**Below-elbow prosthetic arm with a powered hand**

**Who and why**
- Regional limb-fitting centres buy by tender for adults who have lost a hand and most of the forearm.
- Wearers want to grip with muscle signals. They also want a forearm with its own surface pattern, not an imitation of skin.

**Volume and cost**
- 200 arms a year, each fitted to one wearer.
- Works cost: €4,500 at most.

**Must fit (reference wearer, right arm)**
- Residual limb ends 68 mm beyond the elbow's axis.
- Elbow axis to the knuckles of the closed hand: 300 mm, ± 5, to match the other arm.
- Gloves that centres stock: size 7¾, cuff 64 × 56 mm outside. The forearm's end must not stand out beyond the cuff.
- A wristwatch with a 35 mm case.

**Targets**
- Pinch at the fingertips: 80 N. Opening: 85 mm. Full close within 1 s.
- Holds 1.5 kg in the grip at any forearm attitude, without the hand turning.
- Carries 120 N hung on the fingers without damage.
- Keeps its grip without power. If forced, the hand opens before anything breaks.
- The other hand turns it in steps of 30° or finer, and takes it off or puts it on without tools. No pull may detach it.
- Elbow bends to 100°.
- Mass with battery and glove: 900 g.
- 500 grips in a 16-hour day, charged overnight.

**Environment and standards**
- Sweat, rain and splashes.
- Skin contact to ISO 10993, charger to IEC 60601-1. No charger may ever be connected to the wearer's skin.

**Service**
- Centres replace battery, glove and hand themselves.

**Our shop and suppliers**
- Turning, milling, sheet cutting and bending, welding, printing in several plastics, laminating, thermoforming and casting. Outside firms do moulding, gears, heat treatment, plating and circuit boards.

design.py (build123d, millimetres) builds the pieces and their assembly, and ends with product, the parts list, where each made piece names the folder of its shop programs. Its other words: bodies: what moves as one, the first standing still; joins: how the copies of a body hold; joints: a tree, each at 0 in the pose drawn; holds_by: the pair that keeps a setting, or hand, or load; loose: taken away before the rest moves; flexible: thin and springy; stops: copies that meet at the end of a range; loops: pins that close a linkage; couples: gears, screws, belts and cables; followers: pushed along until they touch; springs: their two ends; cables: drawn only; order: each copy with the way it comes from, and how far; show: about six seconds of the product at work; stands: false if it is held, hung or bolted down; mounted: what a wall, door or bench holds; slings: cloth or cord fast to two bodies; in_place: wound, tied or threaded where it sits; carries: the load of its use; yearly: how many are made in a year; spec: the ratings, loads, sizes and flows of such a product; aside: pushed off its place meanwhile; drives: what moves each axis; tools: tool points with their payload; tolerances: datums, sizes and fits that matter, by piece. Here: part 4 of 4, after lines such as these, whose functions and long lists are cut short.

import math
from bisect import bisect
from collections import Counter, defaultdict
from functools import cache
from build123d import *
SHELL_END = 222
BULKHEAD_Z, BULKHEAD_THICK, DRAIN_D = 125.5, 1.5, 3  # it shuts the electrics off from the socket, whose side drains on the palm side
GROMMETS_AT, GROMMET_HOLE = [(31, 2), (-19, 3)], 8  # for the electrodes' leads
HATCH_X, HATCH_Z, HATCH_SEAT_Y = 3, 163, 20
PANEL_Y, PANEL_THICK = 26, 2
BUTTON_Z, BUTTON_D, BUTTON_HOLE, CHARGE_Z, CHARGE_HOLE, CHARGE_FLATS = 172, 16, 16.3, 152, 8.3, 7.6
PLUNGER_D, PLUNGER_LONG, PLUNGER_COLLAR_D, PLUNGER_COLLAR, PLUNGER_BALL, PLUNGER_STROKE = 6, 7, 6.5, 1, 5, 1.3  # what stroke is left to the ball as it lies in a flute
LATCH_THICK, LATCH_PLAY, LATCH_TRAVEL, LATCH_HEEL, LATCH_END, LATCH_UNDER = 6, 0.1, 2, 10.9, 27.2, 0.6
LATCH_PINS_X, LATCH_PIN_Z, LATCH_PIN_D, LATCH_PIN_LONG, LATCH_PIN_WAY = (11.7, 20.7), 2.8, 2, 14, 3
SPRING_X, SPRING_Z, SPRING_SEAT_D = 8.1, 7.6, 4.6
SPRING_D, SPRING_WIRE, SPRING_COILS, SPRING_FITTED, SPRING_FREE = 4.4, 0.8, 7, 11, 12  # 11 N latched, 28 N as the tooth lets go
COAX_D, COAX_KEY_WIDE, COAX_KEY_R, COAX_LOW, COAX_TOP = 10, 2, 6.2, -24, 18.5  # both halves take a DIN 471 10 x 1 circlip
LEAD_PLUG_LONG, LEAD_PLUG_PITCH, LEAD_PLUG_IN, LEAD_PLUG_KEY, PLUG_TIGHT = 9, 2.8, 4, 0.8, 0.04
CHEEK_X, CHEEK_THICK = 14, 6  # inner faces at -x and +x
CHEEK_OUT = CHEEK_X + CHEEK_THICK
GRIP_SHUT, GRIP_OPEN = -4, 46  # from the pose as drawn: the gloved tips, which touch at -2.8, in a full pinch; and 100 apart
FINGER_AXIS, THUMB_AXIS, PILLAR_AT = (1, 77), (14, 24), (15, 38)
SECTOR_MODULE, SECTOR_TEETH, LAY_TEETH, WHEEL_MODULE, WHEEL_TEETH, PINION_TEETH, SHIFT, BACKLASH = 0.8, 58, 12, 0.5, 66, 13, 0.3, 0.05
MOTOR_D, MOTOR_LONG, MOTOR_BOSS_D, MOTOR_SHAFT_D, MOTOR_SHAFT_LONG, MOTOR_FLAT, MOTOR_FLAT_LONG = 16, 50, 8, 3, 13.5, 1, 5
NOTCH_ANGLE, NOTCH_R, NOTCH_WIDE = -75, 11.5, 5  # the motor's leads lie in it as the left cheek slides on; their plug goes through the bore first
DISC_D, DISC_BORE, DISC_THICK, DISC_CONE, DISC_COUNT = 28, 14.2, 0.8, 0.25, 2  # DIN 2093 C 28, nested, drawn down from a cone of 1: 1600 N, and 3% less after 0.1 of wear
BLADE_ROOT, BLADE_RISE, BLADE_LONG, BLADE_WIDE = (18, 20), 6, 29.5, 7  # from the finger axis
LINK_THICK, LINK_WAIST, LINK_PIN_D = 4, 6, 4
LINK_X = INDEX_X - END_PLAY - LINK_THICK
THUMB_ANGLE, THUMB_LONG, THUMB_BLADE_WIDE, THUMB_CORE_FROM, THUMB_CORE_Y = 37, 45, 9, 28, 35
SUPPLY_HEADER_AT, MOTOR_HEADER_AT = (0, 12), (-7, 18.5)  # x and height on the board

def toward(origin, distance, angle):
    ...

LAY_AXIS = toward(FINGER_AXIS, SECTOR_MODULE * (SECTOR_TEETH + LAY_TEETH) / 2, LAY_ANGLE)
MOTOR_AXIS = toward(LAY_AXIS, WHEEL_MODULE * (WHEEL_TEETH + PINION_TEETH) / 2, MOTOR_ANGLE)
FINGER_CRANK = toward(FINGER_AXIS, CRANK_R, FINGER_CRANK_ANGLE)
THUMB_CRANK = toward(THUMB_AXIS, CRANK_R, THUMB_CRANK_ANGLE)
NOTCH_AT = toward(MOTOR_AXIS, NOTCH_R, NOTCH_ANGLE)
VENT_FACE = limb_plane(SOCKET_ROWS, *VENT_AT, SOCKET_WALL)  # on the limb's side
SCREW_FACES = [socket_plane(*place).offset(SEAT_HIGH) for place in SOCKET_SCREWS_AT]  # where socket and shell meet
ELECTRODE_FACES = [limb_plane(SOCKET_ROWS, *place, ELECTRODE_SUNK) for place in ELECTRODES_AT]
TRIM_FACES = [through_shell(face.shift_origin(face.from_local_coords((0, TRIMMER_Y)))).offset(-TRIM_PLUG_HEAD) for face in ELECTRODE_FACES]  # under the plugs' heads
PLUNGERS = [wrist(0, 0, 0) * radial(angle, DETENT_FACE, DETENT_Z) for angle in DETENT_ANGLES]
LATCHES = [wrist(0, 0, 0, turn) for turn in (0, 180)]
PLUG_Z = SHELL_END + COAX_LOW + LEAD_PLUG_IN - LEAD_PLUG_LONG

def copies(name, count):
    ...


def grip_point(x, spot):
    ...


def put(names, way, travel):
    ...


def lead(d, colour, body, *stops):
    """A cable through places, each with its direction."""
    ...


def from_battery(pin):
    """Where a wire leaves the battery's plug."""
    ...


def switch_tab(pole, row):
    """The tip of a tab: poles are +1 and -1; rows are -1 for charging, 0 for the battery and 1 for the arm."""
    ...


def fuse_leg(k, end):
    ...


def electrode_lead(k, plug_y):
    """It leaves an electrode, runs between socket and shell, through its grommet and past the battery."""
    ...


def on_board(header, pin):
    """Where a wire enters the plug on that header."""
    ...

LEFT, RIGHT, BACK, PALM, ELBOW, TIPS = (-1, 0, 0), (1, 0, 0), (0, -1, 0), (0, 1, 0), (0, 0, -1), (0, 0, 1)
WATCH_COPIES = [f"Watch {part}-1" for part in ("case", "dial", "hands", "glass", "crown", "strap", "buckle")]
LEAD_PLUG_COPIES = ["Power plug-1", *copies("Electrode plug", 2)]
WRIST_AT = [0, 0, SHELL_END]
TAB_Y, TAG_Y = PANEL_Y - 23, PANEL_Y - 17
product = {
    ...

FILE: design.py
    "bodies": {
        "forearm": ["Forearm shell-1"],
        "power button": ["Power switch button-1"],
        "dust cap": ["Charging socket cap-1"],
        "hand": ["Hand coupling-1", "Coaxial socket-1", "Circlip-2", *copies("Detent plunger", 4), *copies("Latch spring", 2), *copies("Latch pin", 4),
                 "Base plate-1", *copies("Coupling screw", 4), *copies("Dowel", 3), *copies("Foot screw", 4), "Foam ring-1", "Left cheek-1", "Right cheek-1", "Pillar-1",
                 *copies("Pillar screw", 2), *copies("Axle bush", 4), "Stop pin-1", "Stop screw-1", "Gear motor-1", *copies("Motor screw", 4),
                 *copies("Pinion bush", 2), "Pinion bracket-1", *copies("Bracket dowel", 2), "Bracket screw-1",
                 *copies("Bearing outer ring", 2), "Motor board-1", *copies("Board screw", 2), "Supply header-1", "Supply plug-1", "Motor header-1", "Motor plug-1",
                 "Inner hand back-1", "Inner hand palm-1", *copies("Inner hand screw", 4), "Glove-1", "Glove thumb-1", *WATCH_COPIES],
        **{f"detent {k}": [f"Detent ball-{k}"] for k in range(1, 5)},
        **{f"latch {k}": [f"Latch-{k}", f"Release button-{k}"] for k in (1, 2)},
        "motor": ["Gear motor shaft-1", "Motor pinion-1"],
        # The clutch wheel is held by friction alone, and slips on its hub when the fingers are forced
        "lay shaft": ["Lay shaft-1", *copies("Bearing inner ring", 2), "Clutch hub-1", "Clutch wheel-1", *copies("Clutch lining", 2), "Clutch plate-1",
                      *copies("Disc spring", DISC_COUNT), "Clutch nut, thread lock-1"],
        "fingers": ["Index finger-1", "Sector-1", "Middle finger-1", *copies("Bridge screw", 2), "Bridge dowel-1", "Finger axle-1", "Axle clip-1", "Link pin-1", "Link clip-1",
                    "Finger core-1", "Soft fingers-1"],
        "thumb": ["Thumb-1", "Thumb axle-1", "Axle clip-2", "Link pin-2", "Link clip-2", "Thumb core-1", "Thumb ball-1"],
        "link": ["Link-1", *copies("Small bush", 2)],
    },
    "joins": [
        ["Wrist ring-1", "Forearm shell-1", "glue"], ["Battery tape-1", "Forearm shell-1", "glue"], ["Battery-1", "Battery tape-1", "glue"],
        *[[name, "Forearm shell-1", "press"] for name in copies("Hatch insert", 2)],  # melted in, by their knurls
        ["Hatch gasket-1", "Forearm shell-1", "glue"], ["Main fuse-1", "Hatch-1", "glue"], ["Charging fuse-1", "Hatch-1", "glue"],
        *[[name, "Forearm shell-1", "press"] for name in ("Vent sleeve-1", *copies("Trimmer plug", 2))],
        *[[f"Electrode cushion-{k}", f"Electrode-{k}", "glue"] for k in (1, 2)],
        *[[name, "Coaxial plug-1", "press"] for name in LEAD_PLUG_COPIES],  # plugged in by hand
        *[[name, "Base plate-1", "press"] for name in copies("Dowel", 3)],
        *[[name, "Hand coupling-1", "press"] for name in copies("Detent plunger", 4) + copies("Latch pin", 4)], *[[f"Release button-{k}", f"Latch-{k}", "glue"] for k in (1, 2)],
        ["Foam ring-1", "Hand coupling-1", "press"],  # stretched on
        *[[name, "Left cheek-1", "press"] for name in ("Axle bush-1", "Axle bush-3", "Bearing outer ring-1")],
        *[[name, "Right cheek-1", "press"] for name in ("Axle bush-2", "Axle bush-4", "Bearing outer ring-2", "Pinion bush-1", *copies("Bracket dowel", 2))],
        *[[name, "Link-1", "press"] for name in copies("Small bush", 2)], ["Pinion bush-2", "Pinion bracket-1", "press"],
        ["Clutch lining-1", "Clutch hub-1", "glue"], ["Clutch lining-2", "Clutch plate-1", "glue"],
        *[["Bridge dowel-1", name, "press"] for name in ("Index finger-1", "Sector-1", "Middle finger-1")],
        *[[name, "Lay shaft-1", "press"] for name in copies("Bearing inner ring", 2)],  # the journals are ground to k5, and drawn at their nominal size
        ["Link pin-1", "Index finger-1", "press"], ["Link pin-2", "Thumb-1", "press"], ["Thumb axle-1", "Thumb-1", "press"],
        ["Finger core-1", "Index finger-1", "glue"], ["Finger core-1", "Middle finger-1", "glue"], ["Thumb core-1", "Thumb-1", "glue"],
        ["Soft fingers-1", "Finger core-1", "glue"], ["Thumb ball-1", "Thumb core-1", "glue"],
        ["Supply header-1", "Motor board-1", "solder"], ["Motor header-1", "Motor board-1", "solder"],
        ["Supply plug-1", "Supply header-1", "press"], ["Battery plug-1", "Battery-1", "press"], ["Motor plug-1", "Motor header-1", "press"],  # they latch
        *[["Glove-1", name, "press"] for name in ("Inner hand back-1", "Finger core-1", "Soft fingers-1")],  # stretched on
        *[["Glove thumb-1", name, "press"] for name in ("Thumb core-1", "Thumb ball-1")],
        ["Watch strap-1", "Glove-1", "rests"],  # buckled round the wrist, and taken off to reach the release buttons
    ],
    "joints": [
        # Turned by the other hand, without end; all four detents hold it, in steps of 22.5 degrees
        {"name": "wrist", "type": "hinge", "on": "forearm", "moves": "hand", "at": WRIST_AT, "axis": TIPS, "holds_by": ["Detent ball-1", "Coupling crown-1"]},
        {"name": "fingers", "type": "hinge", "on": "hand", "moves": "fingers", "at": grip_point(0, FINGER_AXIS), "axis": RIGHT, "range": [GRIP_SHUT, GRIP_OPEN]},
        {"name": "thumb", "type": "hinge", "on": "hand", "moves": "thumb", "at": grip_point(0, THUMB_AXIS), "axis": LEFT},  # the link sets its travel
        {"name": "link", "type": "hinge", "on": "fingers", "moves": "link", "at": grip_point(LINK_X + LINK_THICK / 2, FINGER_CRANK), "axis": RIGHT},
        {"name": "lay shaft", "type": "hinge", "on": "hand", "moves": "lay shaft", "at": grip_point(0, LAY_AXIS), "axis": RIGHT},
        {"name": "motor", "type": "hinge", "on": "hand", "moves": "motor", "at": grip_point(CHEEK_X, MOTOR_AXIS), "axis": RIGHT},
        *[{"name": f"release {k}", "type": "slide", "on": "hand", "moves": f"latch {k}", "at": list((place * Pos(LATCH_PINS_X[1], 0, LATCH_PIN_Z)).position), "axis": way,
           "range": [0, LATCH_TRAVEL]} for k, place, way in zip((1, 2), LATCHES, (LEFT, RIGHT))],
        *[{"name": f"detent {k}", "type": "slide", "on": "hand", "moves": f"detent {k}", "at": list(place.position), "axis": list(-Plane(place).z_dir), "range": [0, PLUNGER_STROKE]}
          for k, place in enumerate(PLUNGERS, 1)],
        {"name": "power button", "type": "slide", "on": "forearm", "moves": "power button", "at": [HATCH_X, PANEL_Y, BUTTON_Z], "axis": BACK, "range": [0, 1.5]},
        {"name": "dust cap", "type": "slide", "on": "forearm", "moves": "dust cap", "at": [HATCH_X, PANEL_Y, CHARGE_Z], "axis": PALM, "range": [0, 10], "loose": True},  # pulled out for charging
    ],
    "stops": [{"joint": "fingers", "at": GRIP_OPEN, "between": ["Sector-1", "Stop pin-1"]}]  # in closing, the motor stalls on the pinch itself
    + [{"joint": f"release {k}", "at": at, "between": [f"Latch-{k}", f"Latch pin-{pin}"]} for k in (1, 2) for at, pin in ((0, k + 2), (LATCH_TRAVEL, k))],
    "loops": [{"between": ["link", "thumb"], "at": grip_point(LINK_X + LINK_THICK / 2, THUMB_CRANK), "axis": RIGHT}],
    "couples": [{"follows": "lay shaft", "drive": "fingers", "ratio": -SECTOR_TEETH / LAY_TEETH, "between": ["Lay shaft-1", "Sector-1"]},
                {"follows": "motor", "drive": "lay shaft", "ratio": -WHEEL_TEETH / PINION_TEETH, "between": ["Motor pinion-1", "Clutch wheel-1"]}],
    "followers": [{"joint": f"detent {k}", "between": [f"Detent ball-{k}", "Coupling crown-1"], "toward": -1} for k in range(1, 5)],
    "springs": [{"copy": f"Latch spring-{k}", "from": ["hand", list((place * Pos(SPRING_X, 0, SPRING_Z)).position)],
                 "to": [f"latch {k}", list((place * Pos(SPRING_X + SPRING_FITTED, 0, SPRING_Z)).position)]} for k, place in enumerate(LATCHES, 1)],
    "slings": [["Glove-1", "hand", "fingers"], ["Glove thumb-1", "hand", "thumb"]],  # a skin that stretches and folds over the joints
    # 4.3 mN m/A: 5.5 mN m rated, 12 mN m at 2.8 A and 16,500 rpm unloaded, through 62 at 73% and 24.5 at 92%. The gearhead gives 0.54 N m in a full grip,
    # and bears 0.72 when the clutch slips. Less the glove and the linkage's friction that is 90 N, at 130 mm/s between the tips.
    # The brake is the gear motor's backstop, which takes no current
    "drives": [{"joint": "fingers", "by": ["Gear motor-1", "Gear motor shaft-1"], "rated": 5.6, "peak": 12.3, "speed": 65, "brake": True}],
    "tools": [{"on": "Finger core-1", "at": [-14, 64, 316], "payload_kg": 1.5}],
    "carries": [{"on": ["Finger core-1"], "newtons": 120, "way": TIPS}],
    # Supply: one rail of 7.4 V, 2.8 A at most, from the 2S battery (its protection board trips at 5 A). The main fuse lies first in the plus lead: it passes a grip's
    #   2.8 A for some seconds, and opens at a lasting 2.2 A. The power switch, which is the only stop, puts both poles either on the coaxial plug or on the
    #   charging socket, so that a charger never reaches the electrodes. The arm's mains charger (IEC 60601-1, 8.4 V 0.3 A) is not drawn; a stronger one trips the charging fuse.
    # Electrodes: each takes 7.4 V and gives 0 to 4.5 V on a flat three-core lead to the coaxial plug.
    # The coaxial plug and socket are the wrist's slip ring: plus, minus, open, close. Four wires go on to J1 of the motor board.
    # Gear motor: the H-bridge Q2 to Q5, through J2 and two wires. The comparators U3 chop it at 2.8 A and interlock it, the controller shuts it off
    #   once the grip stalls. The backstop is mechanical; there is no encoder.
    # Battery watch: the controller reads the supply through the divider R19, R20. Under 6.8 V at rest the beeper BZ1 sounds after each grip; under 6.4 V
    #   the hand only opens, so it is never left shut on what it holds when the pack's protection cuts out.
    # The board makes 5 V, 10 mA, for its beeper and its controller, whose program is not written
    # The leads in the forearm are cut 80 longer than drawn, so that the hatch lifts off and the plugs are put in outside the wrist
    "cables": [
        lead(1.2, "red", "forearm", from_battery(1), (fuse_leg(0, -1), PALM)),
        lead(1.2, "red", "forearm", (fuse_leg(0, 1), BACK), ((HATCH_X + 11, 5, HATCH_Z - 3), BACK), ((HATCH_X + 8, -2, BUTTON_Z - 5), TIPS), (switch_tab(1, 0), PALM)),
        lead(1.2, "black", "forearm", from_battery(-1), ((HATCH_X - 6, 2, CHARGE_Z + 2), TIPS), ((HATCH_X - 8, -2, BUTTON_Z - 5), TIPS), (switch_tab(-1, 0), PALM)),
        *[lead(1.2, colour, "forearm", (switch_tab(pole, 1), BACK), ((HATCH_X + 2 * pole - 1, -1.5, BUTTON_Z + 9), TIPS), ((pole, 0, PLUG_Z), TIPS))
          for pole, colour in ((1, "red"), (-1, "black"))],
        lead(1, "red", "forearm", (switch_tab(1, -1), BACK), ((HATCH_X + 2, -1, HATCH_Z), ELBOW), ((HATCH_X - 8, 6, HATCH_Z - 6), PALM), (fuse_leg(1, 1), PALM)),
        lead(1, "red", "forearm", (fuse_leg(1, -1), BACK), ((HATCH_X - 5, 4.5, CHARGE_Z - 2), RIGHT), ((HATCH_X, TAG_Y, CHARGE_Z), PALM)),
        lead(1, "black", "forearm", (switch_tab(-1, -1), BACK), ((HATCH_X - 2, -3, HATCH_Z - 2), ELBOW), ((HATCH_X, TAG_Y, CHARGE_Z + 2.6), PALM)),
        electrode_lead(0, -LEAD_PLUG_PITCH), electrode_lead(1, LEAD_PLUG_PITCH),
        *[lead(1.1, colour, "hand", ((pin, 1.5, SHELL_END + COAX_TOP), TIPS), (on_board(SUPPLY_HEADER_AT, pin), BACK))
          for pin, colour in ((-3, "red"), (-1, "black"), (1, "yellow"), (3, "blue"))],
        *[lead(1.1, colour, "hand", (on_board(MOTOR_HEADER_AT, pin), PALM), (grip_point(-CHEEK_X, toward(NOTCH_AT, 0.8 * pin, 0)), LEFT),
               (grip_point(-CHEEK_OUT - 2, toward(NOTCH_AT, 0.8 * pin, 0)), LEFT), (grip_point(CHEEK_X - MOTOR_LONG + 3, toward(MOTOR_AXIS, MOTOR_D / 2, NOTCH_ANGLE + 8 * pin)), TIPS))
          for pin, colour in ((-1, "red"), (1, "black"))],
    ],
    # The clutch nut and all screws that go into metal in the wrist and the grip are set with medium thread lock
    "order": [
        {"put": ["Right cheek-1"]},
        put(["Bearing outer ring-2", "Bearing inner ring-2"], LEFT, 10), put(["Axle bush-2", "Axle bush-4", "Pinion bush-1", *copies("Bracket dowel", 2)], RIGHT, 10),
        put(["Gear motor-1", "Gear motor shaft-1"], LEFT, 20), put(copies("Motor screw", 4), RIGHT, 12),
        put(["Lay shaft-1", "Pillar-1"], LEFT, 25), put("Pillar screw-2", RIGHT, 14),
        {"group": "left side", "steps": [{"put": ["Left cheek-1"]}, put(["Bearing outer ring-1", "Bearing inner ring-1"], RIGHT, 10),
                                         put(["Axle bush-1", "Axle bush-3"], LEFT, 10)]},
        put("@left side", LEFT, 30), put("Pillar screw-1", LEFT, 14),
        {"group": "base", "steps": [{"put": ["Base plate-1"]}, put("Dowel-1", ELBOW, 10), put(["Dowel-2", "Dowel-3"], TIPS, 10), put("Coaxial socket-1", ELBOW, 12),
                                    put("Circlip-2", TIPS, 5)]},
        put("@base", ELBOW, 12), put(copies("Foot screw", 4), ELBOW, 14),
        {"group": "fingers", "steps": [{"put": ["Index finger-1"]}, put("Link pin-1", RIGHT, 14), put("Bridge dowel-1", LEFT, 28),
                                       put("Sector-1", RIGHT, 16), put("Middle finger-1", RIGHT, 10)]},  # a mandrel in the axle's bores guides them on to the dowel
        put("@fingers", TIPS, 70), put("Finger axle-1", LEFT, 55), put("Axle clip-1", PALM, 12), put(copies("Bridge screw", 2), LEFT, 28),
        put("Stop pin-1", LEFT, 45), put("Stop screw-1", RIGHT, 14),
        {"group": "hub", "steps": [{"put": ["Clutch hub-1"]}, put("Clutch lining-1", RIGHT, 8)]},
        {"group": "plate", "steps": [{"put": ["Clutch plate-1"]}, put("Clutch lining-2", LEFT, 8)]},
        *[put(name, RIGHT, 20) for name in ("@hub", "Motor pinion-1", "Clutch wheel-1", "@plate", *copies("Disc spring", DISC_COUNT), "Clutch nut, thread lock-1")],
        {"group": "bracket", "steps": [{"put": ["Pinion bracket-1"]}, put("Pinion bush-2", RIGHT, 8)]},
        put("@bracket", RIGHT, 18), put("Bracket screw-1", RIGHT, 16),
        put("Finger core-1", (0, *toward((0, 0), 1, BLADE_RISE)), 36),
        {"group": "link", "steps": [{"put": ["Link-1"]}, put(copies("Small bush", 2), LEFT, 8)]},
        put("@link", LEFT, 10), put("Link clip-1", BACK, 8),
        {"group": "thumb", "steps": [{"put": ["Thumb-1"]}, put("Thumb axle-1", RIGHT, 10), put("Link pin-2", LEFT, 14), put("Thumb core-1", (0, *toward((0, 0), 1, THUMB_ANGLE)), 22)]},
        put("@thumb", LEFT, 50), put("Axle clip-2", PALM, 12), put("Link clip-2", PALM, 8),
        {"group": "board", "steps": [{"put": ["Motor board-1"]}, put(["Supply header-1", "Motor header-1"], PALM, 8)]},
        put("@board", BACK, 15), put(copies("Board screw", 2), BACK, 12), put(["Supply plug-1", "Motor plug-1"], PALM, 30),
        {"group": "coupling", "steps": [
            {"put": ["Hand coupling-1"]},
            *[put([f"Detent plunger-{k}", f"Detent ball-{k}"], Plane(place).z_dir, 12) for k, place in enumerate(PLUNGERS, 1)],
            *[put(f"{name}-{k}", way, 20) for name in ("Latch spring", "Latch", "Release button") for k, way in ((1, RIGHT), (2, LEFT))],
            put(copies("Latch pin", 4), PALM, 32)]},
        put("@coupling", ELBOW, 28), put(copies("Coupling screw", 4), ELBOW, 25),
        put("Inner hand back-1", BACK, 30), put(["Inner hand screw-1", "Inner hand screw-2"], BACK, 22),
        {"put": ["Inner hand palm-1"], "path": [[0, 4, 0], [11, 26, 0], [85, 0, 0]]}, put(["Inner hand screw-3", "Inner hand screw-4"], PALM, 22),
        put("Soft fingers-1", TIPS, 50), put("Thumb ball-1", LEFT, 30),
        put(["Glove-1", "Glove thumb-1"], TIPS, 130), put("Foam ring-1", ELBOW, 18),  # the glove is rolled on
        {"group": "forearm", "steps": [
            {"put": ["Forearm shell-1"]}, put(copies("Hatch insert", 2), PALM, 15), put("Wrist ring-1", TIPS, 28),
            *[{"put": [f"Grommet-{k}"], "path": [[0, 0, 6], [HATCH_X - x, -y, 0], [0, 0, HATCH_Z - BULKHEAD_Z - 6], [0, 50, 0]]} for k, (x, y) in enumerate(GROMMETS_AT, 1)],
            {"group": "socket", "steps": [{"put": ["Inner socket-1"]},
                                          *[put(f"{name}-{k}", face.z_dir, 12) for name in ("Electrode", "Electrode cushion") for k, face in enumerate(ELECTRODE_FACES, 1)]]},
            {"put": ["@socket"], "path": [[0, 0, -25], [-0.5, 1.5, -12], [0, 3.5, -10], [0, 0, -80]]},  # it leans toward the scoop as the electrodes pass the brim
            *[{"put": [f"Socket nut-{k}"], "path": [list(face.z_dir * -14), [0, 0, -100]]} for k, face in enumerate(SCREW_FACES, 1)],
            *[put(f"Socket screw-{k}", face.z_dir, 15) for k, face in enumerate(SCREW_FACES, 1)],
            {"put": ["Vent sleeve-1"], "path": [list(VENT_FACE.z_dir * -16), [0, 0, -65]]},
            *[put(f"Trimmer plug-{k}", face.z_dir, 8) for k, face in enumerate(TRIM_FACES, 1)],
            {"group": "crown", "steps": [{"put": ["Coupling crown-1"]}, put("Coaxial plug-1", TIPS, 28), put("Circlip-1", ELBOW, 10),
                                         put(LEAD_PLUG_COPIES, ELBOW, 8)]},  # the leads are drawn out through the wrist ring, and plugged in there
            put("@crown", TIPS, 32), put(copies("Crown screw", 4), TIPS, 22),
            put("Battery tape-1", PALM, 55), put("Battery-1", PALM, 55), put("Battery plug-1", PALM, 45), put("Hatch gasket-1", PALM, 15),
            {"group": "hatch", "steps": [{"put": ["Hatch-1"]}, put(["Power switch-1", "Power switch button-1"], PALM, 30), put(["Charging socket-1", "Charging socket contacts-1"], PALM, 25),
                                         put(["Power switch nut-1", "Charging socket nut-1"], BACK, 24), put(["Main fuse-1", "Charging fuse-1"], BACK, 18),
                                         put("Charging socket cap-1", PALM, 10)]},
            put("@hatch", PALM, 32), put(copies("Hatch screw", 2), PALM, 15)]},
        {**put("@forearm", ELBOW, 22),  # the crown's mouth pushes the latches back, and they snap in behind it
         "aside": {f"{name}-{k}": [way * LATCH_TRAVEL, 0, 0] for name in ("Latch", "Release button") for k, way in ((1, -1), (2, 1))}},
        {"put": WATCH_COPIES, "in_place": "opened"},
    ],
    "show": [{"move": {"fingers": GRIP_OPEN}, "seconds": 1}, {"move": {"wrist": 157.5}, "seconds": 1.5}, {"move": {"fingers": 10}, "seconds": 0.8},
             {"move": {"fingers": GRIP_OPEN}, "seconds": 0.8}, {"move": {"fingers": GRIP_SHUT}, "seconds": 1}, {"move": {"wrist": 0, "fingers": 0}, "seconds": 1.4}],
    "tolerances": {"together": [["Right cheek", "Pinion bracket"]]},  # dowelled on a mandrel through both bush seats, so that the pinion's bushes lie in line
    "spec": {"grams": 900, "volts": 7.4,
             "loads": [{"joint": "fingers", "newton_metres": 12.3}]},  # the full grip, on finger and thumb together
}
